**Hand-over note: robotic lawn mower with charging station**

I visited a garden-machinery wholesaler whose dealers keep losing sales because buyers won't bury a boundary wire. They want a battery robotic mower that finds the edge of the lawn by camera, and a charging station that it returns to by itself. They plan for 10,000 sets a year.

**Work**
- Lawns up to 1,000 m², fully mown every two days, at 1 km/h or more.
- Cutting width at least 200 mm.
- Cutting height set by hand, without tools, over 35 mm. The lowest cut is 30 mm or less. The user must be able to read the setting.
- Slopes up to 30 %.
- 70 minutes of work on a charge at an average of 62 W; recharged in 1.5 hours.
- It should notice rain and still see at dusk.

**Size and mass**
- Mower within 650 × 460 × 280 mm.
- Station with the mower docked within 750 × 550 × 350 mm.
- Both together no more than 14 kg.

**Surroundings and safety**
- Outdoors all season, in sun, wet grass and under the garden hose: IPX5 for mower and station.
- EN 50636-2-107 for robotic mowers. In particular: a stop control on top, blades at rest within 2 s, and reactions to lifting, tilting and collision.
- Owners turn it over to change blades and set it down hard. The battery must stay put at 5 g.

**Must fit**
- The wholesaler's sealed mains adapter, 21 V and 3 A, whose two-pole round plug takes an M16 panel socket on the station.

**Maker**
The firm has a moulding shop, presses, a toolroom and assembly lines. It has regular suppliers for castings, forgings, machined and sheet parts, extrusions, tube, springs, rubber, fasteners, motors, batteries, electronics and finishing.

---

**What the lawn asks for**

I allow 10 kg for the mower and 2.6 kg for the station. On a 30 % slope (16.7°) the mower needs 98 N × 0.29 = 28 N to climb, and about 9 N for rolling at a tenth of its weight: 37 N. At 1.2 km/h and 220 mm, it mows 264 m² an hour, or about 250 m² a charge after a fifth is lost to overlap and turns. Five charges cover the lawn in 12.5 hours, spread over two days.

**Wheels, blades and weight**

1. **Two driven wheels in front, two casters behind.** Steering comes from the difference in wheel speed. Four driven wheels would need two more 655 g gearmotors. That leaves 0.1 kg of the 14 kg limit before any larger wheels, and they would scrub the turf in turns. Driving at the rear would put the 60 mm caster wheels first over every edge; the front wheels are 212 mm across their spikes.

2. **A central disc with three swinging blades.** The disc lies 165 mm behind the axle, between the drive wheels and the casters. A rigid bar would pass each stone's blow to the motor shaft; a pivoted blade folds back. The motor drives the disc directly: 0.2 N m at 3,100 rpm is 65 W. Each 2.6 g blade pulls on its pivot with 0.0026 × 0.0925 × 325² = 25 N.

3. **In-line gearmotors, with the battery between them.** Each wheel needs 37 N × 0.106 m / 2 = 2.0 N m; the 150:1 gearmotor is rated at 2.5 and peaks at 5 N m. At 30 rpm it gives 1.2 km/h. A 6901 bearing in a PA6-GF30 housing carries the 12 mm shaft near the wheel. With the whole 98 N on one wheel, 39.5 mm outside the bearing, the shaft sees 3,870 / 170 = 23 MPa.

**One dry tub under a wet shell**

4. **The chassis is sealed, the bodywork only sheds water.** Sealing the shell itself would mean a watertight joint round the arches, pod, dial and console. Instead a PP-GF30 tub and lid meet on a flat rim. A 4 mm cord in a 3.2 mm groove is squeezed by a fifth under 18 screws. Lip seals close the wheel and dial shafts, and foam the battery hatch. The console and camera pod have foam seals of their own.

**Raising the blades under a seal**

5. **Only the cutter moves.** Raising the chassis on its wheels would make the user lift about 100 N instead of 10 N. A motor on a hinged arm reaching to the axle would tilt by 12° over 35 mm. Even if it were level at mid-height, one side of the disc would cut 23 mm lower than the other at both ends of the range. So the motor stands in a cup that slides straight, closed by a rubber bellows.

6. **A dial turns a ring with three ramps.** The dial is off centre, so a 25-tooth gear turns the 70-tooth ring. Eight settings of 5 mm, 40° apart, turn the ring by 100°, which leaves room for three ramps. Lifting 10 N takes 0.07 N m at the dial before friction. The sprung ball presses with 19 N at 11.5 mm on a 45° flank and holds 0.22 N m, so the cutter's weight can't turn the dial back. A 5 g landing pushes with up to 0.36 N m before friction, which may make the setting jump.

**Stopping before anyone is hurt**

7. **A stop chain without software.** A press on the red button, a broken lead to its switches, or both casters dropping clears a latch that brakes all three motors. Only the OK key sets it again. Shorted windings stop the disc in an estimated 1.7 s.

8. **A guard that rides with the disc.** Tines round the sides and back leave gaps of about 8 mm. The front stays open to the grass.

9. **A sprung comb as bumper.** It slides 10 mm on two posts, and Hall switches trip after 2.6 mm. The springs take up about 0.27 J; the mower carries ½ × 10 × 0.33² = 0.54 J. The braked wheels must absorb the rest in the 7.4 mm left, which takes about 37 N with no delay. If they can't, the posts and springs must be longer.

**Seeing, power and leads**

10. **The camera sits in a raised pod** with its computer close behind. Lamps in the nose light the grass, and two bare electrodes on the deck sense rain.

11. **An 18 V, 4 Ah pack** holds 72 Wh: just under 70 minutes at 62 W, with no reserve.

12. **Leads** run through a comb in the tub, clear of the gears. The cutter's lead has a loop for its 35 mm of travel. Three sealed sockets let nose and top come off.

**Finding the contacts**

13. **The tower's tongue enters a recess in the nose.** Two bronze springs press up against flat contacts that are sheltered there. Contacts on the outside would collect wet clippings. Kerbs steer the wheels, smooth seats under the tyres set the height, and tapered horns centre the nose. The springs stay dead until the station finds the mower's 4.7 kΩ.

**Making**

At 10,000 a year, moulds suit the many hollow and ribbed shapes.

- **Injection moulding:** ASA for sunlit covers; PP-GF30 for tub, lid, wheels and base; PA6-GF30 for motor cup, disc, axle housings and caster forks; acetal on nylon for the gears. Most walls are 2.5 or 3 mm. Faces have draft, and where mould halves shut on each other they lean 5°.
- **Overmoulding:** the TPE tyres, on finished wheels.
- **Rubber moulding:** bellows and key mat.
- **Strip work:** blades, battery strap, charging contacts and contact springs.
- **Coiling:** springs for detent, stop button and bumper.
- **Circuit boards:** three, from an electronics supplier.
- **Turning:** disc hub, dial shaft and caster stems. **Heading:** caster axles.
- **Die cutting:** foam seals and keypad films.
- **Bought:** motors, battery, camera, computer, display, lamps, Hall switches, bearings, shaft seals, sealed connectors and screws.

**Assembly and service**

1. Fit bushes, nose socket and casters to the tub.
2. Fit the detent, lift ring and dial shaft, then lower in the cutter.
3. Add both drives, the battery on its hatch, and the main board.
4. Lay the cord and screw down the lid.
5. Add nose, comb and skirt.
6. Build the top as a unit, plug it in and screw it on from below.
7. Turn the mower over and fit bellows, shield, hub, disc and blades.
8. Fit the dial knob and wheels.
9. Bolt the wired tower to the base and close its back.

One screw frees a blade, six the battery hatch. A hub cap prises off to reach the wheel screw.

**Check against the brief**

The model that follows still lacks the lift sensors at the drive wheels, the larger battery, the dial's figures, the charge board's protection and UV-stabilised grades for some outer parts. All five hold up its release, the lift sensors first.

- **Area:** met by calculation; routes to be tested, as are finding the edge by camera and the return to the station. All three need software, which has to be developed alongside this model.
- **Speed:** met, 1.2 km/h.
- **Cutting width:** met, 220 mm. The outer 95 mm beside a wall stays uncut.
- **Cutting height:** reading missed, the rest to be tested. The dial sets 25 to 60 mm by hand and shows it on eight ticks, which still lack figures; the dial scale's mould must add them, from 25 to 60. The cutter sinks only by its own weight. The bellows holds back an estimated 2 to 3 N, so the drop to 25 mm is to be tested, as is the detent in a hard landing. There 0.36 N m meets 0.22, so it needs a stiffer spring unless friction is shown to hold the rest.
- **Slope:** torque met. Grip to be tested: with an estimated two thirds of the weight on the drive wheels, the tyres need a grip of 37 / 63 = 0.6, and more as weight shifts to the tail.
- **Run time:** narrowly missed. 70 minutes at 62 W needs 72.3 Wh, more than the whole 72 Wh, and the drop across the charging diode may leave the pack a little short of full. With all motors at rated load, 4 Ah / 6.3 A gives only 38 minutes. The pack must grow to 5 Ah, or 90 Wh. Putting back the 4 Ah that 70 minutes use still takes 1.3 hours at full current, but a charge from empty takes 1.7, over the 1.5 allowed, so the mower must dock with 1 Ah left.
- **Charging:** 4 Ah / 3 A = 1.3 hours at full current. It tapers before the pack is full, and only 10 minutes are left for that; to be tested with the 5 Ah pack. If it takes longer, the pack must grow again, so that 4 Ah go in before the taper.
- **Rain and dusk:** to be tested.
- **Mower size:** met, 570 × 410 × 252 mm.
- **Docked size:** met, 655 × 486 × 298 mm with the inlet.
- **Mass:** met, 12.6 kg, with the station's share estimated.
- **IPX5:** mower to be tested. Station missed: the tower has open slots and an unsealed seam, so the charge board needs a coating or its own box.
- **Sun:** not shown. ASA suits the covers, but the other outer plastics, among them PP, PC, PC-ABS and the keypad's PET, need UV-stabilised grades, still to be specified.
- **EN 50636-2-107:** reaction to a lifted nose or side missed; the rest to be tested, above all the 2 s stop, the guard's open front and the bumper's stroke. If only the nose or one side is lifted, at least one caster stays down and the tilt sensor must react through the controller. Up to 16.7° it can't tell this from a slope, and the blades run on. Each drive wheel needs its own lift sensor, wired to the latch; whether the wheels can drop to work them, and at what cost in seals and mass, has to be worked out.
- **Battery at 5 g:** met, with 87 MPa in its strap upside down, where the steel yields at about 140 or more, and under 10 N added to each of the hatch's six screws upright, less than 0.2 MPa in their threads.
- **Adapter:** met, M16 socket in the tower's back.
- **Volume:** met by the processes chosen: 10,000 sets are about 40 a working day, or at most 80 shots from any mould.

design.py (build123d, millimetres) builds the pieces and their assembly, and ends with product, the parts list, where each made piece names the folder of its shop programs. Its other words: bodies: what moves as one, the first standing still; joins: how the copies of a body hold; joints: a tree, each at 0 in the pose drawn; after: joints that move first; holds_by: the pair that keeps a setting, or hand, or load; lifts_off: kept on by its weight, or free to be pulled out; stops: copies that meet at the end of a range; couples: gears, screws, belts and cables; followers: pushed along until they touch; springs: their two ends; cables: drawn only; order: each copy with the way it comes from, and how far; show: about six seconds of the product at work; comes_out: pulls right out; bends: pressed aside as the other moves; yearly: how many are made in a year; spec: the ratings, loads, sizes and flows of such a product; turn: leaves its place by turning; drives: what moves each axis. Part 1 of 5:

FILE: design.py
"""Wire-free vision lawn mower, docked nose first in its charging station.

The mower's large mouldings share one origin: on the ground, midway between the drive wheels, with x toward the tail and y to
the mower's right. The station's mouldings have theirs on the lawn below that point. Turned and small pieces have their own.
"""

import functools
import math

from build123d import *


# ---- Common
DRAFT, FINE_DRAFT, SHUT_OFF = 1, 0.6, 5  # the last where a mould's halves shut on each other
WALL, COVER_WALL = 3, 2.5
WALL_R, COVER_WALL_R, ROOT_R = 1.5, 1, 0.6  # in the inside corners between walls, and at the roots of ribs and bosses
PILOT = {2.9: 2.3, 3.5: 2.8, 4.2: 3.3}  # holes for thread-forming screws
CLEAR = {2.9: 3.3, 3.5: 4, 4.2: 4.7}
BOSS = {2.9: 6.4, 3.5: 7.4, 4.2: 8.6}
SCREW_HEADS = {2.9: (5.5, 2.4), 3.5: (6.6, 2.9), 4.2: (8, 3.5), 3: (5.6, 2.4), 4: (8, 3.1), 5: (9.5, 3.7)}  # ISO 7049 and ISO 7045
VENT_HOLE, GROMMET_HOLE, SOCKET_HOLE, EDGE_BREAK = 12, 16, 16.2, 0.5
CLIP_GROOVE, CASTER_CLIP_GROOVE = (7, 0.95), (5, 0.75)  # DIN 6799, sizes 7 and 5

# ---- Green shell: seven feature lines, as control points (x, y, z) from the nose round the right side to the tail
SHELL_LINES = [
    # hem            arch edge         ledge             shoulder          ridge             valley           inner edge
    [(-151, 0, 122), (-150, 0, 132), (-148, 0, 142), (-146, 0, 151), (-143, 0, 161), (-130, 0, 170), (-108, 0, 178)],
    [(-151, 60, 122), (-150, 55, 132), (-148, 48, 142), (-146, 42, 151), (-143, 36, 161), (-130, 30, 170), (-108, 24, 178)],
    [(-146, 135, 122), (-145, 122, 132), (-144, 104, 142), (-143, 88, 151), (-141, 72, 161), (-129, 57, 170), (-107, 42, 178)],
    [(-131, 200, 135), (-135, 184, 143), (-137, 148, 153), (-137, 118, 161), (-136, 89, 168), (-123, 69, 173), (-103, 52, 179)],
    [(-106, 201, 177), (-123, 186, 179), (-125, 158, 183), (-126, 128, 186), (-127, 100, 188), (-111, 77, 179), (-94, 58, 181)],
    [(-82, 201, 204), (-101, 186, 214), (-104, 163, 216), (-107, 140, 217), (-110, 112, 218), (-92, 85, 186), (-80, 62, 184)],
    [(-47, 202, 224), (-57, 186, 236), (-59, 165, 239), (-61, 146, 241), (-63, 125, 244), (-58, 95, 195), (-54, 66, 190)],
    [(-5, 203, 232), (-10, 185, 244), (-11, 168, 247), (-12, 152, 250), (-12, 133, 253), (-14, 104, 204), (-14, 72, 198)],
    [(39, 202, 226), (38, 184, 238), (38, 169, 241), (38, 156, 243), (38, 137, 246), (34, 116, 211), (32, 88, 207)],
    [(78, 198, 207), (79, 183, 217), (84, 168, 219), (84, 157, 225), (84, 141, 226), (80, 129, 211), (76, 112, 210)],
    [(106, 193, 179), (109, 184, 190), (116, 174, 194), (120, 157, 212), (120, 144, 214), (117, 133, 209), (115, 121, 208)],
    [(124, 185, 162), (128, 183, 172), (134, 177, 178), (150, 157, 207), (150, 144, 209), (150, 133, 208), (150, 122, 207)],
    [(175, 181, 162), (175, 180, 171), (176, 174, 177), (190, 155, 205), (190, 143, 207), (190, 132, 207), (190, 121, 206)],
    [(240, 176, 162), (240, 175, 170), (240, 169, 176), (245, 150, 203), (245, 139, 206), (245, 128, 206), (245, 117, 205)],
    [(308, 168, 162), (307, 167, 170), (305, 161, 176), (304, 140, 201), (301, 128, 204), (298, 117, 204), (294, 106, 203)],
    [(350, 145, 162), (349, 144, 170), (345, 139, 176), (342, 123, 198), (337, 111, 200), (332, 101, 201), (327, 91, 200)],
    [(382, 114, 162), (381, 113, 170), (376, 110, 175), (370, 102, 194), (364, 92, 196), (358, 82, 197), (350, 73, 197)],
    [(393, 60, 162), (392, 60, 170), (387, 58, 175), (377, 54, 193), (371, 50, 196), (364, 45, 197), (355, 40, 197)],
    [(393, 0, 162), (392, 0, 170), (387, 0, 175), (377, 0, 193), (371, 0, 196), (364, 0, 197), (355, 0, 197)],
]
SHELL_BLENDS = {2: 0.2, 5: 0.42}  # share of the narrower neighbour that each line's radius takes
INNER_BLENDS = {3: 0.1, 4: 0.1, 6: 0.1}  # the crisp lines are rounded on the inside
HEM_Z = 160
BROW = [(80, 157), (186, 176), (230, 178)]  # the shell's edge over the lamps, (y, z)
ARCH_AT, ARCH_R = (2, 101), 122
SHELL_DECK_Z = 194  # sunken deck under the top panel
SHELL_SCREWS = [(-72, 143, 208), (165, 143, 187), (255, 141, 184), (363, 45, 178)]  # x, y, height of the lid's tower
PANEL_SCREWS = [(89, 80), (256, 84), (328, 42)]

# ---- Silver top panel
DECK_LINE = [(-165, 244), (-120, 247.5), (-70, 249), (-30, 249), (5, 246), (30, 236), (55, 227), (80, 223), (120, 221), (180, 220),
             (240, 219), (290, 216), (335, 212), (385, 205)]
DECK_CROWN_R, PANEL_RIM = 1500, 6
PANEL_PLAN = [(-148, 0), (-148, 35), (-148, 60), (-131, 87), (-100, 89), (-60, 89), (-20, 89), (15, 89), (42, 100), (70, 121), (110, 131),
              (185, 131), (250, 126), (305, 114), (338, 98), (363, 80), (368, 45), (368, 0)]
CAP_LINE = [(-140, 249), (-70, 251.5), (-20, 252), (20, 251.5), (55, 247), (84, 238), (110, 226)]
CAP_PLAN, CAP_R, CAP_T = [(-120, 63), (83, 60)], 22, 2
HUMP_BORDER = 3.5
AERIAL_AT, AERIAL_SIZE = (-35, 0), (64, 96)  # opening under the cap
CREASE = [(240, 68), (284, 66), (322, 58), (356, 48)]
CONSOLE_X, CONSOLE_Y, CONSOLE_Z, CONSOLE_R = (100, 233), (-110, -18), 222, 13
WELL_Z = 202.5  # floor of the console's well
DRY_X, DRY_Y, DRY_R = (104, 183), (-106, -22), [9, 3, 3, 9]  # the sealed bay of the display board
WET_X = 186.2  # behind a partition, the stop button's bay is drained
CONSOLE_SEAL_T, LEDGE_Z = 3, CONSOLE_Z - COVER_WALL - 2  # foam, squeezed by a third on the ledge round the sealed bay
CONSOLE_SCREWS = [(110, -99), (110, -29), (177, -99), (177, -29)]
LCD_AT, LCD_SIZE, LCD_R = (131, -64), (29, 42), 1.5
LCD_PINS, LCD_TOP = 11, CONSOLE_Z - 1.4  # from its middle to each strip of pins, and its face
LCD_STRIPS, LCD_PITCH = (8, 4), 2.54  # the strips differ in their number of pins, so the LCD fits one way only
LCD_WINDOW = (LCD_SIZE[0] + 5, LCD_SIZE[1] + 5)  # lies under the keypad's edge
KEYS = [(155, -84), (168, -84), (161, -64), (155, -44), (168, -44)]
KEY_D, KEY_MAT_Z = 9.4, CONSOLE_Z - COVER_WALL - 1.2
KEY_WELL_D, KEY_WEB = KEY_D + 2, 0.5  # the hole in which each key's web flexes
KEYPAD_X, KEYPAD_Y, KEYPAD_R, KEYPAD_T = (107, 178), (-101, -27), 6, 0.5
STOP_AT, STOP_SIZE, STOP_R, STOP_TOP, STOP_TRAVEL = (208, -64), (37, 79), 6, 235, 4
STOP_FLANGE_Z, STOP_SPRING_Y, STOP_MAGNET_Y, STOP_MAGNET_Z = CONSOLE_Z - COVER_WALL - 2, 28, 18, -2.9
REAR_SCREW, REAR_BOSS_D, REAR_SEAT_W = (CONSOLE_X[1] - 3, STOP_AT[1]), 5.6, 7.2  # holds the console's rear rail down against the button's springs
# A potted switch lies under each end of the button. Its field is 14 mT at rest and 22 mT after 1.5 mm; a press on any edge gives 2 mm or more.
STOP_SENSOR, STOP_SENSOR_HOLE = (20, 10, 4), 10  # its size, and from its Hall element to its screw
DRAIN_X, DRAIN_SIZE = 227, (11, 5)  # it is threaded up through a drain, which its lead leaves by
DISPLAY_Z = 207  # underside of the display board
DISPLAY_INSET, DISPLAY_CORNER_R = 1, [8, 2, 2, 8]
DISPLAY_PLUG, BOOT_HOLE, BOOT_R = (144, -96), (29, 13), 3.5
DIAL_AT, DIAL_D, KNOB_D, DIAL_Z = (183, 69), 92, 69, 223
GRIP = (64, 12, 14)  # the knob's bar: length, width, height
SCALE_Z, SCALE_SCREW_R = 215, 20  # floor under the dial
DIAL_STOP_R, KNOB_STOP = (26, 28.4), (78, 102)  # the stop rib under the knob, in degrees from its bar
SCALE_TOP = DIAL_Z - SCALE_Z - 0.5
RAIN_AT, RAIN_SIZE, RAIN_R, RAIN_Z, RAIN_PITCH = (292, 0), 30, 5, 219.5, 13
RAIN_FLOOR_Z, RAIN_UNDER_Z = 216.5, 213
SCALE_GATE, RAIN_GATE = (20, 0), (8, 0)  # on their undersides, each over a pocket in the top panel

# ---- Camera pod
POD_FLOOR_Z = 176
POD_TOP = [(-144, 0), (-144, 35), (-144, 58), (-128, 83), (-100, 85), (-60, 85), (-20, 84), (15, 83.5), (42, 95), (62, 110), (66, 85), (66, 40), (66, 0)]
POD_FOOT = [(-116, 0), (-116, 28), (-116, 46), (-104, 63), (-82, 66), (-52, 68), (-20, 69), (10, 70), (34, 76), (54, 86), (58, 66), (58, 32), (58, 0)]
POD_SCREWS, POD_TOWER_Z = [(-78, 44), (8, 44)], 230
WINDOW_SIZE, WINDOW_Z = (74, 52), 206
WINDOW_SUNK, WINDOW_T, LENS_V = 4, 2, -3  # depth of the window's seat, its thickness, and the lens below its middle
CAMERA_Z, CAMERA_HOLE_U = -13, 14
VISION_AT, VISION_Z, VISION_SIZE, VISION_HOLES = (-34, 0), POD_FLOOR_Z + 12, (62, 85), (49, 58)
POD_GROMMET_AT, POD_VENT_AT = (34, 0), (30, -45)
POD_LAND, POD_RIM, POD_SEAL_T = 4.5, 6.5, 3  # the panel's rib and the pod's rim below the deck, and the foam that they squeeze by a third

# ---- Nose, lamps and bumper comb; outlines are (y, z) of the right half
BOW_X, BOW_Z, BOW_SIDE_R, BOW_PLAN_R = -152, 100, 182, 1100
NOSE_EDGE = [(76, 71), (124, 99), (188, 114), (215, 140), (215, 200)]
NOSE_FIELD = [(69, 78), (86, 86), (118, 136), (129, 145), (172, 159), (172, 190)]
LAMP_EDGE = [(82, 140), (175, 163), (175, 195)]
LAMP_FLOOR = [(-131, 86), (-110, 180)]  # (x, y)
LAMP_RIBS, LAMP_FLUTES = [0, 54, 89], [98, 102, 106, 110, 114, 122, 126, 130]
LAMP_LENGTHS, LAMP_CABLE_AT = (158, 76), [(-74, 148.5), (-101, 152.3), (101, 152.3)]
PORT_SIZE, PORT_Z, PORT_X = (98, 33), 108.5, -122
CONTACT_W, CONTACT_PITCH, CONTACT_Z, CONTACT_TIP = 18, 31, 106.5, -145
CONTACT_T, CONTACT_SEAT_X, CONTACT_SCREW_Z = 1, PORT_X + WALL + 8.5, CONTACT_Z + 9
CONTACT_LEGS = [CONTACT_SEAT_X - CONTACT_T - CONTACT_TIP, 12]
APRON_X, APRON_EDGE = -110, [(116, 42), (138, 62), (138, 110)]
NOSE_SCREWS = [(-90, 70), (90, 70)]
COMB_EDGE = [(112, 39), (119, 50), (190, 52), (197, 106), (187, 110), (125, 95), (76, 67)]
COMB_R = [4, 4, 5, 5, 10, 20, 20]
COMB_DEPTHS = (5, 7.7, 13)  # front and back of the comb's web, and back of its rim, below the front face
COMB_RIBS = [((74, 63), (113, 42)), ((106, 70), (194, 87)), ((106, 56), (192, 71))]
FIN_PITCH, FINS, FIN_TIP = 24.8, 16, -163
# The guides lie 9 mm above the fins' tips and are 24 mm long, so they can't bind. Springs and braking wheels stop the mower within the stroke.
BUMP_POST, BUMP_TRAVEL, BUMP_SEAT_X, BUMP_END_X = (103, 52), 10, -129.5, -95
BUMP_POST_D, BUMP_GUIDE_D, BUMP_BORE = 8.6, 15.2, (10.6, 9)  # the bores are oblong, so that one end can yield alone
BUMP_RIBS = [(98, 86), (108, 91)]  # (y, top) of the two ribs that tie each guide to the nose's wall
BUMP_SENSOR, BUMP_MAGNET = (124, 74), (4, 16, 4)  # 15 mT at rest, and 22 mT after 2.6 mm
BUMP_MAGNET_X = APRON_X - BUMP_TRAVEL - 1.5 - SCREW_HEADS[2.9][1] - BUMP_MAGNET[2]

# ---- Skirt: four feature lines
SKIRT_LINES = [
    # foot          ledge, outer     ledge, inner     top
    [(60, 0, 15), (62, 0, 130), (63, 0, 145), (64, 0, 160)],
    [(60, 100, 15), (62, 100, 130), (63, 100, 145), (64, 100, 160)],
    [(60, 198, 15), (62, 195, 140), (63, 194, 150), (64, 193, 160)],
    [(98, 198, 15), (102, 194, 148), (104, 193, 155), (104, 192, 160)],
    [(116, 198, 15), (118, 194, 148), (127, 185, 155), (123, 184, 160)],
    [(130, 198, 15), (126, 195, 122), (138, 184, 130), (138, 183, 160)],
    [(145, 198, 15), (133, 195, 99), (145, 184, 109), (152, 182, 160)],
    [(172, 197, 15), (170, 194, 99), (175, 183, 109), (177, 181, 160)],
    [(235, 193, 15), (235, 190, 99), (235, 178, 110), (235, 176, 160)],
    [(293, 187, 15), (292, 184, 99), (288, 172, 112), (286, 170, 160)],
    [(328, 177, 15), (326, 174, 120), (320, 163, 136), (319, 161, 160)],
    [(360, 156, 15), (358, 153, 131), (351, 145, 145), (350, 144, 160)],
    [(394, 122, 15), (391, 120, 128), (383, 115, 142), (382, 114, 160)],
    [(406, 62, 15), (403, 62, 128), (394, 60, 142), (393, 60, 160)],
    [(406, 0, 15), (403, 0, 128), (394, 0, 142), (393, 0, 160)],
]
SKIRT_EDGE = [(90, 46), (110, 40), (132, 31), (197, 32), (213, 42), (329, 45), (430, 47)]  # (x, z)
TAIL_PAD = (108, 58, 118)  # half width, bottom, top
SKIRT_SCREW_STEP = 20  # from each tower of the lid

# ---- Drive wheels; z runs outward from the wheel's inner face
AXLE_Z, WHEEL_Y, WHEEL_W = 106, 154, 45
TYRE_R, RIM_R, COVER_R = 97, 92, 81.5
SPIKES, SPIKE_ROW = 32, 15
SPOKES, SPOKE_LEAN = 5, 4
WEB_Z, COVER_SCREW_R = 24, 46
DISH_R, DISH_DEPTH, RIM_GROOVE_R = (52, 60), 8, 87  # the web falls away round its middle
WHEEL_WINDOW = [(22, 0), (53, -25), (71, -17), (71, 17), (53, 25)]
HUB_CAP_D, HUB_CAP_Z = 34, WHEEL_W + 2.2
WEB_TOP, HUB_HOLE_D, HUB_LIP_Z = WEB_Z + WALL, 29, WHEEL_W - 6
HUB_FINGERS, HUB_SLOT_W, HUB_GRIP = 8, 3, HUB_CAP_Z - HUB_LIP_Z  # the cap's skirt is slit into fingers, which hook behind the cover's hub
HUB_FINGER = [(HUB_HOLE_D / 2 + out, -HUB_GRIP - below) for out, below in ((-0.12, 0), (0.5, 0.6), (0.5, 1), (-0.5, 2.6))]  # their bead slopes both ways
HEX_AF, HEX_PLAY, HEX_Z = 10, 0.15, (4, 26)  # the gearbox's hexagon output, and its room in the wheel

# ---- Chassis
TUB_X, TUB_HALF, TUB_R = (-92, 345), 122, 25
TUB_LOW_Z, TUB_STEP_X, TUB_HIGH_Z, RIM_Z = 60, 41, 120, 154
FLOOR_Z, LID_TOP = TUB_HIGH_Z + WALL, RIM_Z + WALL
CORD_D, CORD_OUT, CORD_DEPTH = 4, 2, 3.2
LID_SCREW_OUT = 9.5
LID_SCREWS_X, LID_SCREWS_Y = [-45, 45, 125, 215, 300], [-78, -26, 26, 78]
LID_PAN_Z, DOME_Z, DOME_X, DOME_Y = 165, 190, (113, 232), (-52, 92)
DECK_SOCKET_AT, POD_SOCKET_AT, VENT_AT = (303, -12), (78, 28), (315, -48)
DECK_CABLE_AT = (256, -40)  # the main board's socket for the deck, and the shell's hole for the sensors' leads
SOCKET_RING, SOCKET_GROOVE, PLUG_EXIT = (17, 1.5), 1.15, (20, 15)  # a sealed socket's O-ring and its groove, and where the lead leaves its plug
CABLE_COMB_X, CABLE_COMB_Z, CABLE_WAYS = 92, (142.5, 152), {"nose": -87, "left wheel": -66, "battery": -42, "vision": 33, "right wheel": 66}  # holds the leads clear of the gears
NOSE_SOCKET_AT = (-52, 132)  # (y, z) in the front wall
PAD_Y, PAD_BORE, PAD_SCREW = 132, 47, 25
GEARMOTOR_D, GEARMOTOR_L, GEARMOTOR_PCD, AXLE_D = 42, 92, 35, 12
PILOT_L = 2  # of the motors' locating spigots
AXLE_FLANGE_T, AXLE_BEARING, AXLE_SEAL, AXLE_RING = 4, (12, 24, 6), (12, 22, 7), (49, 2)  # bearing 6901, DIN 3760 seal, O-ring
AXLE_SHOULDER = (20, 1.5)  # bore and width; the bearing stops on it from inside, and the seal from outside
AXLE_BEARING_Z, AXLE_SEAL_Z = PILOT_L + AXLE_BEARING[2], PILOT_L + AXLE_BEARING[2] + AXLE_SHOULDER[1]  # floors of their seats
AXLE_HUB_Z = AXLE_SEAL_Z + AXLE_SEAL[2] + 0.8
AXLE_BEARING_SEAT = AXLE_BEARING[1] - 0.03
GASKET_BORE, GASKET_T, GASKET_SEAT, GEARMOTOR_HOLE = 28, 2, 1.3, 3.4  # foam, squeezed by a third
GASKET_SLOT, GASKET_PLAY = 9.8, 0.2  # through a slot at each screw, two pads of the housing bear on the gearmotor
OUTPUT_Z = [WHEEL_Y - PAD_Y + z for z in HEX_Z]
BATTERY_X, BATTERY, BATTERY_Z = -25, (96, 46, 72), 61
BAY, BAY_R = (106, 72), 6
HATCH_SCREWS = [(x, y) for x in (-43, 0, 43) for y in (-45, 45)]
HATCH_SIZE, HATCH_R, HATCH_Z, HATCH_SEAL_T, HATCH_SEAL_HOLE = (122, 106), 8, 58, 3, 7  # foam, squeezed by a third
STRAP_W, STRAP_T, STRAP_R, STRAP_FOOT, STRAP_FOOT_Z, STRAP_HOLE_Y = 16, 1, 1, 9.5, 72, 29.5
BATTERY_PAD, BATTERY_PAD_GAP = (STRAP_W, 36, 3), 2  # foam, squeezed by a third
STRAP_RISE = BATTERY_Z + BATTERY[2] + BATTERY_PAD_GAP - STRAP_FOOT_Z - 2 * STRAP_R - STRAP_T
STRAP_LEGS, STRAP_BENDS = [STRAP_FOOT, STRAP_RISE, BATTERY[1] + 0.4 - 2 * STRAP_R, STRAP_RISE, STRAP_FOOT], [90, -90, -90, 90]
STRAP_HALF = BATTERY[1] / 2 + 0.2 + STRAP_T + STRAP_R + STRAP_FOOT
BOARD_T, BOARD_HOLE_D = 1.6, 3.2
MAIN_AT, MAIN_SIZE, MAIN_CORNER_R, MAIN_Z = (283, 0), (96, 216), 4, 143
BOARD_TOP = MAIN_Z + BOARD_T
MAIN_HOLES = [(x, y) for x in (-25, 42) for y in (-78, 0, 78)]
MAIN_PLUGS = {"nose": -92, "left wheel": -66, "battery": -17, "cutter": 20, "vision": 44, "right wheel": 66}  # y, along the front edge
SOCKET_X, SOCKET_PITCH, SOCKET_PEG_D, SOCKET_PEG_AT = -38.5, 3, 3, (4.32, 2.14)  # Molex Micro-Fit 43045: its pegs, from the end pins
SOCKET_ROWS = {"nose": 6, "left wheel": 4, "cutter": 4, "right wheel": 4}

# ---- Cutter; z runs up from the blades
CUTTER_AT, CUT_LOW, CUT_HIGH, CUT_NOW, CUT_STEP = (165, 0), 25, 60, 55, 5
CUT_R, DISC_R, BLADES = 110, 97, 3
BLADE, BLADE_HOLE, BLADE_PIVOT_R = (35, 18, 0.6), 5.3, 85
BLADE_BEVEL, BLADE_PLAY, BLADE_REACH = 20, 0.3, CUT_R - BLADE_PIVOT_R
INSERT_D, INSERT_L, INSERT_HEAD = 5.6, 7, (7.2, 0.9)  # a headed heat-set insert: its hole, its length under the head, and the head
HUB_D, HUB_Z, HUB_SCREW_R, HUB_SPIGOT_D, CUTTER_SHAFT_D = 36, (10, 20), 12, 14, 8
DISC_HUB_Z = HUB_Z[0] - WALL
KEY = (2, 8, 1.2, 1.1)  # DIN 6885 A: width, length, depth in the shaft and in the hub
KEYWAY_W, HUB_WASHER = 2.04, (4.3, 12, 1.6)  # D10, and DIN 7349
SHIELD_R, SHIELD_Z = 117, 24
TINES, TINE_PITCH, TINE_W, TINE_Z = 37, 7.5, 7.5, -6  # a finger guard with gaps of 8 mm; the front is open to the grass
CUP_Z, CUP_TOP, CUP_R, CUP_SPIGOT_R = 26.5, 118, 32.85, 27
MOTOR_FACE_Z = CUP_Z + 4
CUTTER_MOTOR_D, CUTTER_MOTOR_L, CUTTER_MOTOR_PCD, CUTTER_HOLE = 52, 58, 38, 4.5
CUTTER_RING, MOTOR_PEG_AT, MOTOR_PEG_D = (46, 2), (-13, 0), 3  # the O-ring outside the motor's screws, and the peg that clocks the motor
SHIELD_GATE, CUP_GATE, GATE_POCKET = (13, 0), (-13, 0), (6.5, 0.8)  # the stub of each one's sprue stands in a pocket of the other
LUGS, LUG_W, LUG_H = 3, 4, 9
SLEEVE_BORE_R, SLEEVE_R, SLEEVE_Z = 33.55, 36.8, (112, 176)
LANDS, LAND_R, LAND_PLAY, LAND_Z = 4, 33.3, 0.35, 88  # parallel lands in the sleeve, and on the cup above this height, guide the cutter; the nylon cup has room to swell
SLOT_Z = CUT_LOW + CUP_TOP - LUG_H - 1.5  # foot of the slots that guide the lugs
# The bellows' deep, thin folds hold back 2 to 3 N of the cutter's 9 N at the lowest height
FOLDS, FOLD_R, FOLD_T, FOLD_GAP, BELLOWS_FLANGE = 4, (38, 53), 1, 1.1, 1.5
BELLOWS_SEAT_R = 36.3
COLLAR_Z, COLLAR_R = (SLEEVE_Z[0] - CUT_NOW, TUB_HIGH_Z - CUT_NOW), (BELLOWS_SEAT_R - 0.25, BELLOWS_SEAT_R + 2)  # squeezed by a fifth
MODULE, RING_TEETH, PINION_TEETH, GEAR_Z, GEAR_W = 1.5, 70, 25, 124, 8
RAMP_R = (37.3, 41.3)
DIAL_STEP = 40  # degrees from one height to the next
DIAL_NOW = 180 + DIAL_STEP * (CUT_HIGH - CUT_NOW) / CUT_STEP  # the highest setting points at the nose
LIFT_RATE = CUT_STEP / (DIAL_STEP * PINION_TEETH / RING_TEETH)  # mm of height for a degree of the ring
SETTINGS = (CUT_HIGH - CUT_LOW) // CUT_STEP + 1
KEEPER_R, KEEPER_ANGLES, KEEPER_Z = 59.5, (20, 160, 270), GEAR_Z + GEAR_W + 0.3
DETENT_R, DETENT_BALL, DETENT_FLOOR_Z, DETENT_DEPTH = 11.5, 6, 104, 1.2
BALL_Z = GEAR_Z + DETENT_DEPTH - DETENT_BALL / 2
DIAL_SHAFT_D, DIAL_SPIGOT_D, DIAL_KNURL_D, DIAL_FLAT, DIAL_SHAFT_Z = 8, 5, 7.6, 3, (112, 219)
DIAL_SHOULDERS, DIAL_CLIP_Z, DIAL_SEAL = (138, 205), 177, (8, 22, 7)

# ---- Casters
CASTER_AT, CASTER_R, CASTER_W, CASTER_TRAIL, CASTER_DROP = (310, 100), 30, 26, 18, 16
FORK_GAP, FORK_LEG_T, FORK_CROWN_T, FORK_CROWN_Z, FORK_TOP_Z = 28, 3.9, 3.4, 64, 85
CASTER_WEB, CASTER_GATE, CASTER_GATE_D = 3, (0, 16), 4  # the sprue stands on the web and is drilled out, so no scar runs on the fork or the ground
FORK_HALF = FORK_GAP / 2 + FORK_LEG_T - 0.35  # outside of a leg, at the axle
CASTER_BOSS_Z, STEM_D, STEM_Z = (86, 117), 8, (69, 138)
BUSH_SEAT_D = 10  # reamed H7, both seats in line
CASTER_WELL_D, CASTER_WELL_Z = 16.4, 128  # the stem's clip drops into this well
CASTER_CAP = (22, 18.6, 0.8)  # bore, depth, wall
STEM_R, STEM_HOLE_D = STEM_D / 2 - 0.06, STEM_D - 0.2  # it runs in the bushes, and is pressed into the fork
STEM_CLIP_Z = CASTER_BOSS_Z[1] + 1 + CASTER_DROP
CASTER_AXLE_D, CASTER_AXLE_L, AXLE_HEAD = 6, 39, (9, 1.8)
AXLE_CLIP_Z = -2 * FORK_HALF - 0.4 - CASTER_CLIP_GROOVE[1]

# ---- Coil springs: wire, outside diameter, active coils, free length, fitted length
DETENT_SPRING = (0.8, 5.8, 9, 22, 16)
STOP_SPRING = (0.6, 8, 12, 42, STOP_TOP - 2.3 - WELL_Z)
BUMPER_SPRING = (1.2, 18, 3, 25, APRON_X - BUMP_SEAT_X)

# ---- Station
DOCK_Z, PLATE_Z, PLATFORM_Z = 16, 13, 25  # tops of the ribs, the plate and the tower's platform
BASE_X, BASE_SEAM_X, BASE_HALF, BASE_CORNERS = (-238, 409), 107, 243, [82, 14, 14, 82]
SLOPE_X, RAMP_X = (-114, -80), 366
BASE_WALL, GRID_X, GRID_Y = 3.5, (-213, -190, -140, -67, -28, 11, 50, 146, 185, 224, 262, 301, 378), (-155, -88, -22, 22, 88, 155)  # ribs underneath
RIB_X, RIB_PITCH, RIB_HALF = 1, 19.3, 232
SEAT_X, SEAT_Y = (RIB_X - RIB_PITCH, RIB_X + 2 * RIB_PITCH), (WHEEL_Y - 3, WHEEL_Y + WHEEL_W + 1)  # a smooth seat under each tyre sets the contacts' height
KERB, KERB_T, KERB_Z = [(-20, WHEEL_Y - 1.5), (20, WHEEL_Y - 1.5), (70, WHEEL_Y - 14)], 3, DOCK_Z + 14  # steers each wheel in by its inner face
NAILS = [(-176, 180), (78, 211), (349, 202)]
JOINT_X, JOINT_Y = BASE_SEAM_X - 16, [-110, 0, 110]  # lugs between the two sections
TOWER_X, TOWER_SEAM_X, TOWER_HALF, TOWER_Z = (-232, -167), -210, 88, (23.5, 264)
TOWER_CORNERS = [5, 5, 16, 16]
TOWER_STEP = (3, 120)  # the back is set in by so much below this height
TOWER_BOSS_X = TOWER_X[1] - 20
TOWER_SCREWS = [(y, z) for y in (-68, 68) for z in (46, 150, 238)]
TOWER_FEET, TOWER_PAD = [(-190, -47), (-190, 47)], (35, 16)  # pads on its floor and on its roof
TOWER_BOLTS = HOOD_SCREWS = [(x + dx, y) for x, y in TOWER_FEET for dx in (-11, 10)]
TOWER_RIB_Y, TOWER_RIB_X, TOWER_GUSSET = 9, -181, 70  # a rib on each side of each pad ties floor and roof to the face
INLET_AT = (-56, 80)
TONGUE_Z, HORN_T, HORN_Y = 110, 3.2, PORT_SIZE[0] / 2 - 0.8
HORN_TAPER = (19, 8)  # along and across
LEAF_W, LEAF_T, LEAF_Z, LEAF_SEAT_X, LEAF_PRELOAD = 10, 0.8, 117.5, -179, 5
LEAF_R, LEAF_BENDS, LEAF_LEGS = 2, [90, 22, -64], [18, 28, 11, 14]  # when free, its tip lies 6 mm under the mower's contact
LEAF_SCREW_Z, LEAF_HOLE = LEAF_Z + 15.2, 5.5  # the hole, from the upper end of its foot
CHARGE_AT, CHARGE_SIZE, CHARGE_CORNER_R, CHARGE_HOLE_Y, CHARGE_PLUG_X = (-180, 0, 185), (70, 44), 2, 30, 17
CHARGE_PITCH = 3.96  # JST VH: two ways for the adapter, and three, the middle one empty, for the springs
HOOD_AT, HOOD_TILT = (-223, 0, 266), 6.5
HOOD_PLAN = [(0, 76), (12, 92), (122, 92), (151, 60)]
HOOD_RIB_X = (-125, -100)  # where the gussets under the hood end, and its ribs


# ======== Shapes that the mouldings are built from

FORWARD = Plane.YZ  # outlines in (y, z), run along x
SIDEWAYS = Plane((0, 0, 0), x_dir=(1, 0, 0), z_dir=(0, -1, 0))  # outlines in (x, z), run along -y
CUT = Mode.SUBTRACT


def slope(degrees):
    return math.tan(math.radians(degrees))


def polar(r, degrees, about=(0, 0)):
    return about[0] + r * math.cos(math.radians(degrees)), about[1] + r * math.sin(math.radians(degrees))


def both_sides(points):
    """Each (x, y, ...) and its twin at -y."""
    return [(p[0], side * p[1], *p[2:]) for p in points for side in (-1, 1)]


def across(half):
    """A whole outline in (y, z) from its right half."""
    return [*half, *((-y, z) for y, z in reversed(half))]


def along(half):
    """A whole outline in (x, y) from its right half."""
    return [*half, *((x, -y) for x, y in reversed(half))]


def span(us, vs):
    return [(us[0], vs[0]), (us[1], vs[0]), (us[1], vs[1]), (us[0], vs[1])]


def centred(at, size):
    return span((at[0] - size[0] / 2, at[0] + size[0] / 2), (at[1] - size[1] / 2, at[1] + size[1] / 2))


def strip(a, b, width):
    """The outline of a rib from a to b."""
    side = (Vector(b) - Vector(a)).normalized().cross(Vector(0, 0, width / 2))
    return [(p.X, p.Y) for p in (Vector(a) + side, Vector(b) + side, Vector(b) - side, Vector(a) - side)]


def outline(points, r=0, grow=0):
    """A closed wire round the points, moved outward by grow, with corners of radius r (one, or one for each)."""
    corners = [Vector(p) for p in points]
    radii = r if isinstance(r, (list, tuple)) else [r] * len(corners)
    hand = math.copysign(1, sum(a.cross(b).Z for a, b in zip(corners, corners[1:] + corners[:1])))
    runs = []
    for k, (corner, radius) in enumerate(zip(corners, radii)):
        come, go = (corner - corners[k - 1]).normalized(), (corners[(k + 1) % len(corners)] - corner).normalized()
        corner += (come + go).cross(Vector(0, 0, hand)) * (grow / (1 + come.dot(go)))
        radius = radius and max(radius + grow * math.copysign(1, hand * come.cross(go).Z), 0.4)
        half = math.acos(max(-1, min(1, come.dot(go)))) / 2
        back, sag = radius * math.tan(half), radius / math.cos(half) - radius
        runs.append([corner - come * back, corner + (go - come).normalized() * sag, corner + go * back] if radius else [corner])
    edges = []
    for run, following in zip(runs, runs[1:] + runs[:1]):
        edges += [Edge.make_three_point_arc(*run)] if len(run) > 1 else []
        edges.append(Edge.make_line(run[-1], following[0]))
    return Wire(edges)


def tiers(points, levels, r=0, on=Plane.XY):
    """A solid through the same outline at several (height, grow)."""
    return Solid.make_loft([outline(points, r, grow).moved(on.offset(z).location) for z, grow in levels], ruled=True)


def block(points, start, end, r=0, grow=0, draft=DRAFT, on=Plane.XY):
    """An outline drawn from start to end, narrowing by the draft."""
    if not draft:
        return Solid.extrude(Face(outline(points, r, grow).moved(on.offset(start).location)), on.z_dir * (end - start))
    return tiers(points, [(start, grow), (end, grow - abs(end - start) * slope(draft))], r, on)


def pin(at, d, start, end, draft=FINE_DRAFT, on=Plane.XY):
    """A round post or core pin, d across at start and narrowing toward end."""
    base = Plane(on.from_local_coords((at[0], at[1], start)), x_dir=on.x_dir, z_dir=on.z_dir * math.copysign(1, end - start))
    length = abs(end - start)
    return Solid.make_cone(d / 2, d / 2 - length * slope(draft), length, base) if draft else Solid.make_cylinder(d / 2, length, base)


def boss(at, screw, face, root, on=Plane.XY):
    """A screw boss from its free face down to its root."""
    return pin(at, BOSS[screw], face, root, -FINE_DRAFT, on)


def pilot(at, screw, face, floor, on=Plane.XY):
    return pin(at, PILOT[screw], face, floor, FINE_DRAFT, on)


def turned(profile, at=(0, 0), on=Plane.XY):
    """A solid of revolution from its (radius, height) corners."""
    section = Face(Wire.make_polygon([(r, 0, z) for r, z in profile]))
    return Solid.revolve(section, 360, Axis.Z).moved(on.location * Location((at[0], at[1], 0)))


def swept(profile, angles):
    """A part of a solid of revolution about the z axis."""
    section = Face(Wire.make_polygon([(r, 0, z) for r, z in profile]))
    return Solid.revolve(section, angles[1] - angles[0], Axis.Z).rotate(Axis.Z, angles[0])


def sector(radii, heights, angles):
    """A curved rib about the z axis."""
    return swept(span(radii, heights), angles)


def inside_corners(part, where=lambda middle: True):
    """The sharp inside edges of a moulding whose middles meet the condition."""
    sides, corners = {}, []
    for face in part.faces():
        for edge in face.edges():
            sides.setdefault(edge, []).append((face, edge))
    for (one, edge), (other, _) in (pair for pair in sides.values() if len(pair) == 2 and where(pair[0][1] @ 0.5)):
        a, b = (face.normal_at(edge @ 0.5) for face in (one, other))
        corners += [edge] if a.cross(b).dot(edge % 0.5) < 0 and a.get_angle(b) > 25 else []
    return corners


def clear_of(point, circles):
    """Whether the point lies outside all the circles (centre, radius), seen from above."""
    return all(math.dist((point.X, point.Y), centre) > r for centre, r in circles)


def styled_line(poles):
    """A fair cubic curve that follows its control points."""
    spans = len(poles) - 3
    return Edge.make_bspline(poles, [0, 0, 0, *range(spans + 1), spans, spans, spans], 3)


def skin(lines, depth=0, blends=None, open_ends=(True, False)):
    """The solid under a styled surface, depth below it. lines: half rings of control points from nose to tail, lowest first;
    the first and last are level. A room runs out past an open end. blends rounds the lines that it names."""
    net = [[Vector(p) for p in line] for line in lines]
    last = len(net[0]) - 1
    for i in range(last + 1) if depth else ():
        def heading(line):
            return Vector(0, 1 if i == 0 else -1, 0) if i in (0, last) else (Vector(line[i + 1]) - Vector(line[i - 1])).normalized()
        for k, line in enumerate(lines):
            below = (Vector(line[i]) - Vector(lines[k - 1][i])).cross(heading(line)).normalized() if k else Vector(0, 0, 1 if open_ends[0] else -1)
            above = (Vector(lines[k + 1][i]) - Vector(line[i])).cross(heading(line)).normalized() if k < len(lines) - 1 else Vector(0, 0, -1 if open_ends[1] else 1)
            net[k][i] = net[k][i] - (below + above) * (depth / (1 + below.dot(above)))
    for line in net:  # square to the centre plane, so that the two halves meet without a crease
        for end, near in ((0, 1), (last, last - 1)):
            line[end] = Vector(line[near].X, 0, line[near].Z)
    groups = []
    for k, line in enumerate(net):
        if k not in (blends or {}):
            groups.append([styled_line(line)])
            continue
        rows = []
        for before, here, after in zip(net[k - 1], line, net[k + 1]):
            back = blends[k] * min((before - here).length, (after - here).length)
            a, b = here + (before - here).normalized() * back, here + (after - here).normalized() * back
            rows.append((a, (a + here * 2 + b) / 4, b))
        groups.append([styled_line(poles) for poles in zip(*rows)])
    faces = [Face.make_surface_from_curves(a[-1], b[0]) for a, b in zip(groups, groups[1:])]
    faces += [Shell.make_loft([Wire([edge]) for edge in group]).face() for group in groups if len(group) > 1]
    faces += [face.mirror(Plane.XZ) for face in faces]
    faces += [Face(Wire([edge, edge.mirror(Plane.XZ)])) for edge in (groups[0][0], groups[-1][0])]
    return Solid(Shell(faces)).fix()


def level(points, z):
    return [(p[0], p[1], z) for p in points]


def crowned(line, drop=0, half=150):
    """All that lies under a side profile (x, z) which is crowned across the mower, lowered by drop."""
    sag = half**2 / (2 * DECK_CROWN_R)
    rails = [Wire([Edge.make_spline([(x, y, z - drop - sag * (y / half) ** 2) for x, z in line], parameters=[x for x, _ in line])]) for y in (-half, 0, half)]
    return Solid.extrude(Shell.make_loft(rails).face(), (0, 0, -120))


def deck_height(x, y=0, line=DECK_LINE):
    (x0, z0), (x1, z1) = next(pair for pair in zip(line, line[1:]) if pair[1][0] >= x)
    return z0 + (z1 - z0) * (x - x0) / (x1 - x0) - y * y / (2 * DECK_CROWN_R)


def bow(depth=0):
    """All that lies behind the doubly curved front face, depth below it."""
    centre = BOW_X + BOW_SIDE_R
    low, high = (polar(BOW_SIDE_R - depth, 180 + a, (centre, BOW_Z)) for a in (35, -40))
    arc = Edge.make_three_point_arc((low[0], 0, low[1]), (BOW_X + depth, 0, BOW_Z), (high[0], 0, high[1]))
    back = Wire.make_polygon([(high[0], 0, high[1]), (-40, 0, high[1]), (-40, 0, low[1]), (low[0], 0, low[1])], close=False)
    axis = Axis((BOW_X + BOW_PLAN_R, 0, 0), (0, 0, 1))
    return Solid.revolve(Face(Wire([arc, *back.edges()])).rotate(axis, -16), 32, axis)


def arches(grow=0):
    """The openings over the drive wheels."""
    return Compound([pin(ARCH_AT, 2 * (ARCH_R + grow), side * (WHEEL_Y - 3), side * 300, 0, SIDEWAYS) for side in (-1, 1)])


def gear_outline(teeth, backlash=0.25):
    """Involute spur teeth of 20 degrees, the first on +x."""
    pitch_r = MODULE * teeth / 2
    base_r, root_r, tip_r = pitch_r * math.cos(math.radians(20)), pitch_r - 1.25 * MODULE, pitch_r + MODULE

    def half_angle(r):
        a = math.acos(min(base_r / r, 1))
        return math.degrees((math.pi * MODULE - backlash) / (4 * pitch_r) + slope(20) - math.radians(20) - math.tan(a) + a)

    start_r = max(base_r, root_r)
    radii = [start_r, (start_r + tip_r) / 2, tip_r]
    edges = []
    for k in range(teeth):
        mid = 360 * k / teeth
        up, down = ([polar(r, mid + way * half_angle(r)) for r in radii] for way in (-1, 1))
        foot = [polar(root_r, mid + half_angle(start_r)), polar(root_r, mid + 360 / teeth - half_angle(start_r))]
        rest = [down[0], *(foot if start_r > root_r else []), polar(start_r, mid + 360 / teeth - half_angle(start_r))]
        edges += [Edge.make_three_point_arc(*up), Edge.make_line(up[2], down[2]), Edge.make_three_point_arc(*down[::-1])]
        edges += [Edge.make_line(a, b) for a, b in zip(rest, rest[1:])]
    return Face(Wire(edges))


# ======== Outlines and patterns that follow from the sizes

CONSOLE_PLAN, RAIN_PLAN = span(CONSOLE_X, CONSOLE_Y), centred(RAIN_AT, (RAIN_SIZE, RAIN_SIZE))
DRY_PLAN, WET_PLAN = span(DRY_X, DRY_Y), span((WET_X + 0.4, CONSOLE_X[1]), CONSOLE_Y)
CONSOLE_SEAL_PLAN, CONSOLE_SEAL_R = span((CONSOLE_X[0], WET_X), CONSOLE_Y), [CONSOLE_R, 1, 1, CONSOLE_R]
DISPLAY_PLAN = span(*((low + DISPLAY_INSET, high - DISPLAY_INSET) for low, high in (DRY_X, DRY_Y)))
STOP_SENSOR_SCREWS = [(STOP_AT[0] + STOP_SENSOR_HOLE, STOP_AT[1] + way * STOP_MAGNET_Y) for way in (-1, 1)]
SCALE_SCREWS = [polar(SCALE_SCREW_R, a, DIAL_AT) for a in (90, 270)]
STOP_SPRINGS = [(STOP_AT[0], STOP_AT[1] + way * STOP_SPRING_Y) for way in (-1, 1)]
ELECTRODES = [(RAIN_AT[0], RAIN_AT[1] + way * RAIN_PITCH / 2) for way in (-1, 1)]

POD_LEAN = math.degrees(math.atan2(POD_FOOT[0][0] - POD_TOP[0][0], deck_height(*POD_TOP[1]) - PANEL_RIM - 2 - POD_FLOOR_Z))
WINDOW_PLANE = Plane((POD_FOOT[0][0] - (WINDOW_Z - POD_FLOOR_Z) * slope(POD_LEAN), 0, WINDOW_Z), x_dir=(0, -1, 0), z_dir=(-1, 0, -slope(POD_LEAN)))
CAMERA_HOLES = [(side * CAMERA_HOLE_U, LENS_V) for side in (-1, 1)]
VISION_SCREWS = [(VISION_AT[0] + a * VISION_HOLES[0] / 2, VISION_AT[1] + b * VISION_HOLES[1] / 2) for a in (-1, 1) for b in (-1, 1)]

BUMP_POSTS = [(side * BUMP_POST[0], BUMP_POST[1]) for side in (-1, 1)]
BUMP_SENSORS = [(side * BUMP_SENSOR[0], BUMP_SENSOR[1]) for side in (-1, 1)]
CONTACT_Y = [side * CONTACT_PITCH / 2 for side in (-1, 1)]
NOSE_BOSSES = [(p, APRON_X + WALL) for p in NOSE_SCREWS] + [((0, PORT_Z), PORT_X + WALL)]

TUB_PLAN = span(TUB_X, (-TUB_HALF, TUB_HALF))
LID_SCREWS = (both_sides([(x, TUB_HALF + LID_SCREW_OUT) for x in LID_SCREWS_X])
              + [(x, y) for x in (TUB_X[0] - LID_SCREW_OUT, TUB_X[1] + LID_SCREW_OUT) for y in LID_SCREWS_Y])
SKIRT_SCREWS = both_sides([(x + SKIRT_SCREW_STEP, y + 4) for x, y, _ in SHELL_SCREWS[1:3]] + [(SHELL_SCREWS[3][0] + 6, SHELL_SCREWS[3][1] - SKIRT_SCREW_STEP)])
BAY_SCREWS = [(BATTERY_X + x, y) for x, y in HATCH_SCREWS]
STRAP_SCREWS = [(0, side * STRAP_HOLE_Y) for side in (-1, 1)]
MAIN_PLAN, MAIN_SCREWS = centred((0, 0), MAIN_SIZE), [(MAIN_AT[0] + x, MAIN_AT[1] + y) for x, y in MAIN_HOLES]

PAD_SCREWS = [(a * PAD_SCREW, b * PAD_SCREW) for a in (-1, 1) for b in (-1, 1)]
GEARMOTOR_SCREWS = [polar(GEARMOTOR_PCD / 2, 90 * k) for k in range(4)]
COVER_SCREWS = [polar(COVER_SCREW_R, 90 + SPOKE_LEAN + 360 * k / SPOKES) for k in range(SPOKES)]
CASTERS = both_sides([CASTER_AT])
STEM_PROFILE = [(0, STEM_Z[0]), (STEM_R - EDGE_BREAK, STEM_Z[0]), (STEM_R, STEM_Z[0] + EDGE_BREAK), (STEM_R, STEM_Z[1] - EDGE_BREAK), (STEM_R - EDGE_BREAK, STEM_Z[1]), (0, STEM_Z[1])]

GEAR_LINE = math.degrees(math.atan2(DIAL_AT[1] - CUTTER_AT[1], DIAL_AT[0] - CUTTER_AT[0]))  # from the ring to the dial's gear
KEEPERS, DETENT_AT = [polar(KEEPER_R, a, CUTTER_AT) for a in KEEPER_ANGLES], polar(DETENT_R, 0, DIAL_AT)
LUG_ANGLES = [60 + 360 * k / LUGS for k in range(LUGS)]
LAND_ANGLES = [45 + 360 * k / LANDS for k in range(LANDS)]
MOTOR_SCREWS, SHIELD_SCREWS = ([polar(CUTTER_MOTOR_PCD / 2, first + 120 * k) for k in range(3)] for first in (30, 90))
HUB_SCREWS = [polar(HUB_SCREW_R, 60 + 120 * k) for k in range(3)]
BLADE_ANGLES = [360 * k / BLADES for k in range(BLADES)]

KEY_PLANE = Plane((CUTTER_SHAFT_D / 2 - KEY[2], 0, sum(HUB_Z) / 2 - 1), x_dir=(0, 0, 1), z_dir=(1, 0, 0))

BASE_PLAN, TOWER_PLAN = span(BASE_X, (-BASE_HALF, BASE_HALF)), span((-TOWER_HALF, TOWER_HALF), TOWER_Z)
TOWER_SEAT = span((TOWER_X[0] - 1, TOWER_X[1] + 6), (-TOWER_HALF - 20, TOWER_HALF + 20))
CHARGE_PLAN, CHARGE_HOLES = centred((0, 0), CHARGE_SIZE), [(side * CHARGE_HOLE_Y, 0) for side in (-1, 1)]
CHARGE_SCREWS = [(y, CHARGE_AT[2]) for y, _ in CHARGE_HOLES]
HOOD_PLANE = Plane(HOOD_AT, x_dir=(1, 0, slope(HOOD_TILT)), z_dir=(-slope(HOOD_TILT), 0, 1))


# ======== Bodywork


def shell_skin(depth=0):
    lines = [list(line) for line in zip(*SHELL_LINES)]
    flare = [(x + (x - 120) * 0.008, y * 1.02, 100) for x, y, _ in lines[0]]
    deck = [(130 + (x - 130) * 0.94, y * 0.9, SHELL_DECK_Z) for x, y, _ in lines[-1]]
    return skin([flare, *lines, deck], depth, {k + 1: share for k, share in (SHELL_BLENDS | INNER_BLENDS if depth else SHELL_BLENDS).items()})


def under_brow(rise=0, back=ARCH_AT[0]):
    """All that lies below the shell's front edge."""
    return block(across([(BROW[-1][0], 0), *reversed(BROW)]), -300, back, grow=rise, draft=0, on=FORWARD)


def shell_trim(rise=0):
    """All that lies below the shell's lower edge."""
    return under_brow(rise) + arches(rise) + block(span((-10, 600), (-230, 230)), 0, HEM_Z + rise, draft=0)


def pod_ring(spread, z):
    """The pod's outline at its top, wider by a share."""
    return [(x + (x + 40) * spread, y * (1 + spread), z) for x, y in POD_TOP]


def pod_skin(depth=0):
    eaves = [(x, y, deck_height(x, y) - PANEL_RIM - 2) for x, y in POD_TOP]
    return skin([level(POD_FOOT, POD_FLOOR_Z), eaves, pod_ring(0.007, 262)], depth, open_ends=(False, True))


def make_shell():
    towers = both_sides(SHELL_SCREWS)
    with BuildPart() as room:
        add(shell_skin(WALL))
        add([boss(p, 3.5, p[2], 270) for p in towers], mode=CUT)
    with BuildPart() as shell:
        add(shell_skin())
        add(room.part, mode=CUT)
        add(shell_trim(), mode=CUT)
        add(pod_skin(-0.8), mode=CUT)
        holes = [(p, CLEAR[3.5]) for p in both_sides(PANEL_SCREWS)] + [(DIAL_AT, 16), (DECK_CABLE_AT, 22)]
        add([pin(p, d, SHELL_DECK_Z - 4, SHELL_DECK_Z + 1, 0) for p, d in holes] + [pilot(p, 3.5, p[2], p[2] + 27) & shell_skin(WALL - 0.4) for p in towers]
            + [block(centred(DISPLAY_PLUG, BOOT_HOLE), SHELL_DECK_Z - 4, SHELL_DECK_Z + 1, BOOT_R, 3, 0)], mode=CUT)
    return shell.part


def panel_rim(depth=0):
    """The top panel's outline, with the bevel along its edge."""
    def ring(inset, height):
        points = []
        for k, (x, y) in enumerate(PANEL_PLAN):
            way = (Vector(PANEL_PLAN[min(k + 1, len(PANEL_PLAN) - 1)]) - Vector(PANEL_PLAN[max(k - 1, 0)])).normalized()
            points.append(Vector(x + way.Y * inset, y - way.X * inset, height(x, y)))
        passed = [points[0], *((a + b * 4 + c) / 6 for a, b, c in zip(points, points[1:], points[2:])), points[-1]]  # where the line runs by each point
        return [p + Vector(0, 0, 1.3 * (height(q.X - way_in.X, q.Y - way_in.Y) - q.Z)) for p, q, way_in in zip(points, passed, (p - Vector(plan) for p, plan in zip(points, PANEL_PLAN)))]
    return skin([ring(-1.5, lambda x, y: 180), ring(0, lambda x, y: deck_height(x, y) - 3.6),
                 ring(9, lambda x, y: deck_height(x, y) + 4), ring(10.5, lambda x, y: 275)], depth, {1: 0.15} if depth else None, open_ends=(True, True))


def hump(depth=0):
    """The raised field that carries the pod cap."""
    sides = tiers(along(CAP_PLAN), [(z, HUMP_BORDER + out - depth * 1.1) for z, out in ((212, 15), (228, 4.5), (240, 1), (262, -3))], CAP_R)
    return sides & crowned(CAP_LINE, depth, 110)


def panel_skin(depth=0):
    return (crowned(DECK_LINE, depth) & panel_rim(depth)) + hump(depth)


def panel_wells(out):
    """The wells for console, display board, stop button, dial and rain sensor, grown by out."""
    return [block(CONSOLE_PLAN, CONSOLE_Z + 8, LEDGE_Z - out, CONSOLE_R, 0.8 + out),
            block(DRY_PLAN, LEDGE_Z + 1, WELL_Z - out, DRY_R, out), block(WET_PLAN, LEDGE_Z + 1, WELL_Z - out, [2, CONSOLE_R, CONSOLE_R, 2], 0.3 + out),
            pin(DIAL_AT, DIAL_D + 1 + 2 * out, DIAL_Z + 6, SCALE_Z - out, DRAFT),
            block(RAIN_PLAN, RAIN_Z + 4, RAIN_UNDER_Z if out else RAIN_FLOOR_Z, RAIN_R, 0.4 + out)]


def make_top_panel():
    pod_screws, shell_screws = both_sides(POD_SCREWS), both_sides(PANEL_SCREWS)
    with BuildPart() as seat:  # the cap's seat
        add(block(along(CAP_PLAN), 262, 225, CAP_R, 0.8))
        add(crowned(CAP_LINE, CAP_T + 0.1, 100), mode=CUT)
    with BuildPart() as rib:  # bears on the pod's seal all round, and closes the hump behind it
        add(skin([pod_ring(-0.002, 205), pod_ring(0.006, 262)]))
        add([skin([pod_ring(0.002, 205), pod_ring(-0.006, 262)], 1.7, open_ends=(True, True)), crowned(DECK_LINE, POD_LAND)], mode=CUT)
    with BuildPart() as room:
        add(tiers(along(CAP_PLAN), [(z, HUMP_BORDER + out - 2.8) for z, out in ((211, 15.6), (227, 4.9), (239, 1.2), (262, -3))], CAP_R) & crowned(CAP_LINE, CAP_T + 2.3, 110))
        fillet(room.faces().sort_by(Axis.Z)[-1].edges(), COVER_WALL_R)
        add(crowned(DECK_LINE, COVER_WALL) & panel_rim(COVER_WALL))
        add(rib.part, mode=CUT)
        add(panel_wells(COVER_WALL), mode=CUT)
        add([boss(p, 3.5, POD_TOWER_Z, 270) for p in pod_screws] + [boss(p, 3.5, SHELL_DECK_Z, 250) for p in shell_screws]
            + [boss(p, 2.9, SCALE_Z - 10.5, 250) for p in SCALE_SCREWS] + [boss(p, 2.9, WELL_Z - 7.8, WELL_Z) for p in STOP_SENSOR_SCREWS], mode=CUT)
    with BuildPart() as panel:
        add(panel_skin())
        add([tiers(CONSOLE_PLAN, [(212, 5.6), (CONSOLE_Z - 1, 3.4), (CONSOLE_Z + 0.6, 2)], CONSOLE_R),  # bezels
             turned([(0, 212), (DIAL_D / 2 + 5.5, 212), (DIAL_D / 2 + 3.2, DIAL_Z - 2), (DIAL_D / 2 + 1.8, DIAL_Z - 0.8), (0, DIAL_Z - 0.8)], DIAL_AT),
             tiers(RAIN_PLAN, [(212, 4.2), (RAIN_Z - 1.8, 2.8), (RAIN_Z - 0.8, 1.8)], RAIN_R)])
        for side in (-1, 1):  # the two creases on the rear deck
            add(Solid.make_loft([Wire.make_polygon([(x, side * y - w, deck_height(x, y) - 0.7), (x, side * y + w, deck_height(x, y) - 0.7), (x, side * y, deck_height(x, y) + h)])
                                 for (x, y), w, h in zip(CREASE, (2, 3.6, 3.6, 2), (0.5, 1.2, 1.2, 0.5))]))
        add(room.part, mode=CUT)
        add(crowned(DECK_LINE, PANEL_RIM) - panel_rim(COVER_WALL + 1.5), mode=CUT)
        add(panel_wells(0) + [seat.part], mode=CUT)
        fillet(inside_corners(panel.part, lambda p: abs(p.Z - WELL_Z) < 0.1), COVER_WALL_R)
        fillet(inside_corners(panel.part, lambda p: not clear_of(p, [(DIAL_AT, DIAL_D / 2 + COVER_WALL + 1)]) and SCALE_Z + 0.1 < p.Z < deck_height(p.X, p.Y) - 1), COVER_WALL_R)
        add([pin(p, 7, DISPLAY_Z, WELL_Z - 1, -DRAFT) for p in CONSOLE_SCREWS]
            + [block(centred(REAR_SCREW, (REAR_SEAT_W, REAR_SEAT_W)), DISPLAY_Z + BOARD_T, WELL_Z - 1, [3, 0, 0, 3], draft=-DRAFT)]
            + [pin(p, 4, WELL_Z + 7, WELL_Z - 1, -DRAFT) for p in STOP_SPRINGS]
            + [block(centred((STOP_AT[0] - 5, y + way * (STOP_SENSOR[1] / 2 + 0.9)), (2.4, 1.5)), WELL_Z - 1, WELL_Z + 2) for _, y in STOP_SENSOR_SCREWS for way in (-1, 1)]
            + [block(centred((STOP_AT[0] + dx, y), (2.4, 10)), STOP_FLANGE_Z - STOP_TRAVEL, WELL_Z - 1, draft=-FINE_DRAFT) for dx in (-18, 18) for _, y in STOP_SPRINGS])
        add([pin((x + dx, y + dy), GATE_POCKET[0], z, z - GATE_POCKET[1], 20) for (x, y), (dx, dy), z in ((DIAL_AT, SCALE_GATE, SCALE_Z), (RAIN_AT, RAIN_GATE, RAIN_FLOOR_Z))], mode=CUT)
        holes = [(p, CLEAR[2.9]) for p in (*CONSOLE_SCREWS, REAR_SCREW)] + [(DIAL_AT, 15)] + [(p, 4.3) for p in ELECTRODES]
        add([pin(p, d, WELL_Z - 4, DIAL_Z, 0) for p, d in holes] + [pilot(p, 2.9, SCALE_Z, SCALE_Z - 8.5) for p in SCALE_SCREWS]
            + [pilot(p, 3.5, POD_TOWER_Z, deck_height(*p, CAP_LINE) - 4.5) for p in pod_screws]
            + [pilot(p, 3.5, SHELL_DECK_Z, deck_height(*p) - 2.5) for p in shell_screws]
            + [pilot(p, 2.9, WELL_Z, WELL_Z - 6.2) for p in STOP_SENSOR_SCREWS] + [block(centred((DRAIN_X, y), DRAIN_SIZE), WELL_Z + 1, WELL_Z - 4, 1) for _, y in STOP_SENSOR_SCREWS]
            + [block(centred(DISPLAY_PLUG, BOOT_HOLE), WELL_Z + 1, WELL_Z - 4, BOOT_R, draft=0), block(centred(AERIAL_AT, AERIAL_SIZE), 235, 260, 10, draft=0)], mode=CUT)  # for the plug and the aerial
    return panel.part


def make_pod_cap():
    with BuildPart() as cap:
        add(block(along(CAP_PLAN), 228, 260, CAP_R, 0.2))
        add(crowned(CAP_LINE, 0, 110), mode=Mode.INTERSECT)
        add(crowned(CAP_LINE, CAP_T, 110), mode=CUT)
    return cap.part


def pod_towers(out):
    return [pin(p, 11.4 + 2 * out, POD_FLOOR_Z - 2, POD_TOWER_Z - COVER_WALL + out, DRAFT) for p in both_sides(POD_SCREWS)]


def window_seat():
    """Its upper wall is level, like a visor."""
    (w, h), rise = (size / 2 for size in WINDOW_SIZE), (WINDOW_SUNK + 3) * slope(POD_LEAN)
    rings = [(-WINDOW_SUNK, 0.3, 0), (3, 0.8, rise)]
    return Solid.make_loft([outline(span((-w, w), (-h, h + up)), 7, grow).moved(WINDOW_PLANE.offset(z).location) for z, grow, up in rings], ruled=True)


def camera_opening():
    return block(centred((0, WINDOW_Z - 3), (50, 38)), -135, -112, 4, on=FORWARD)
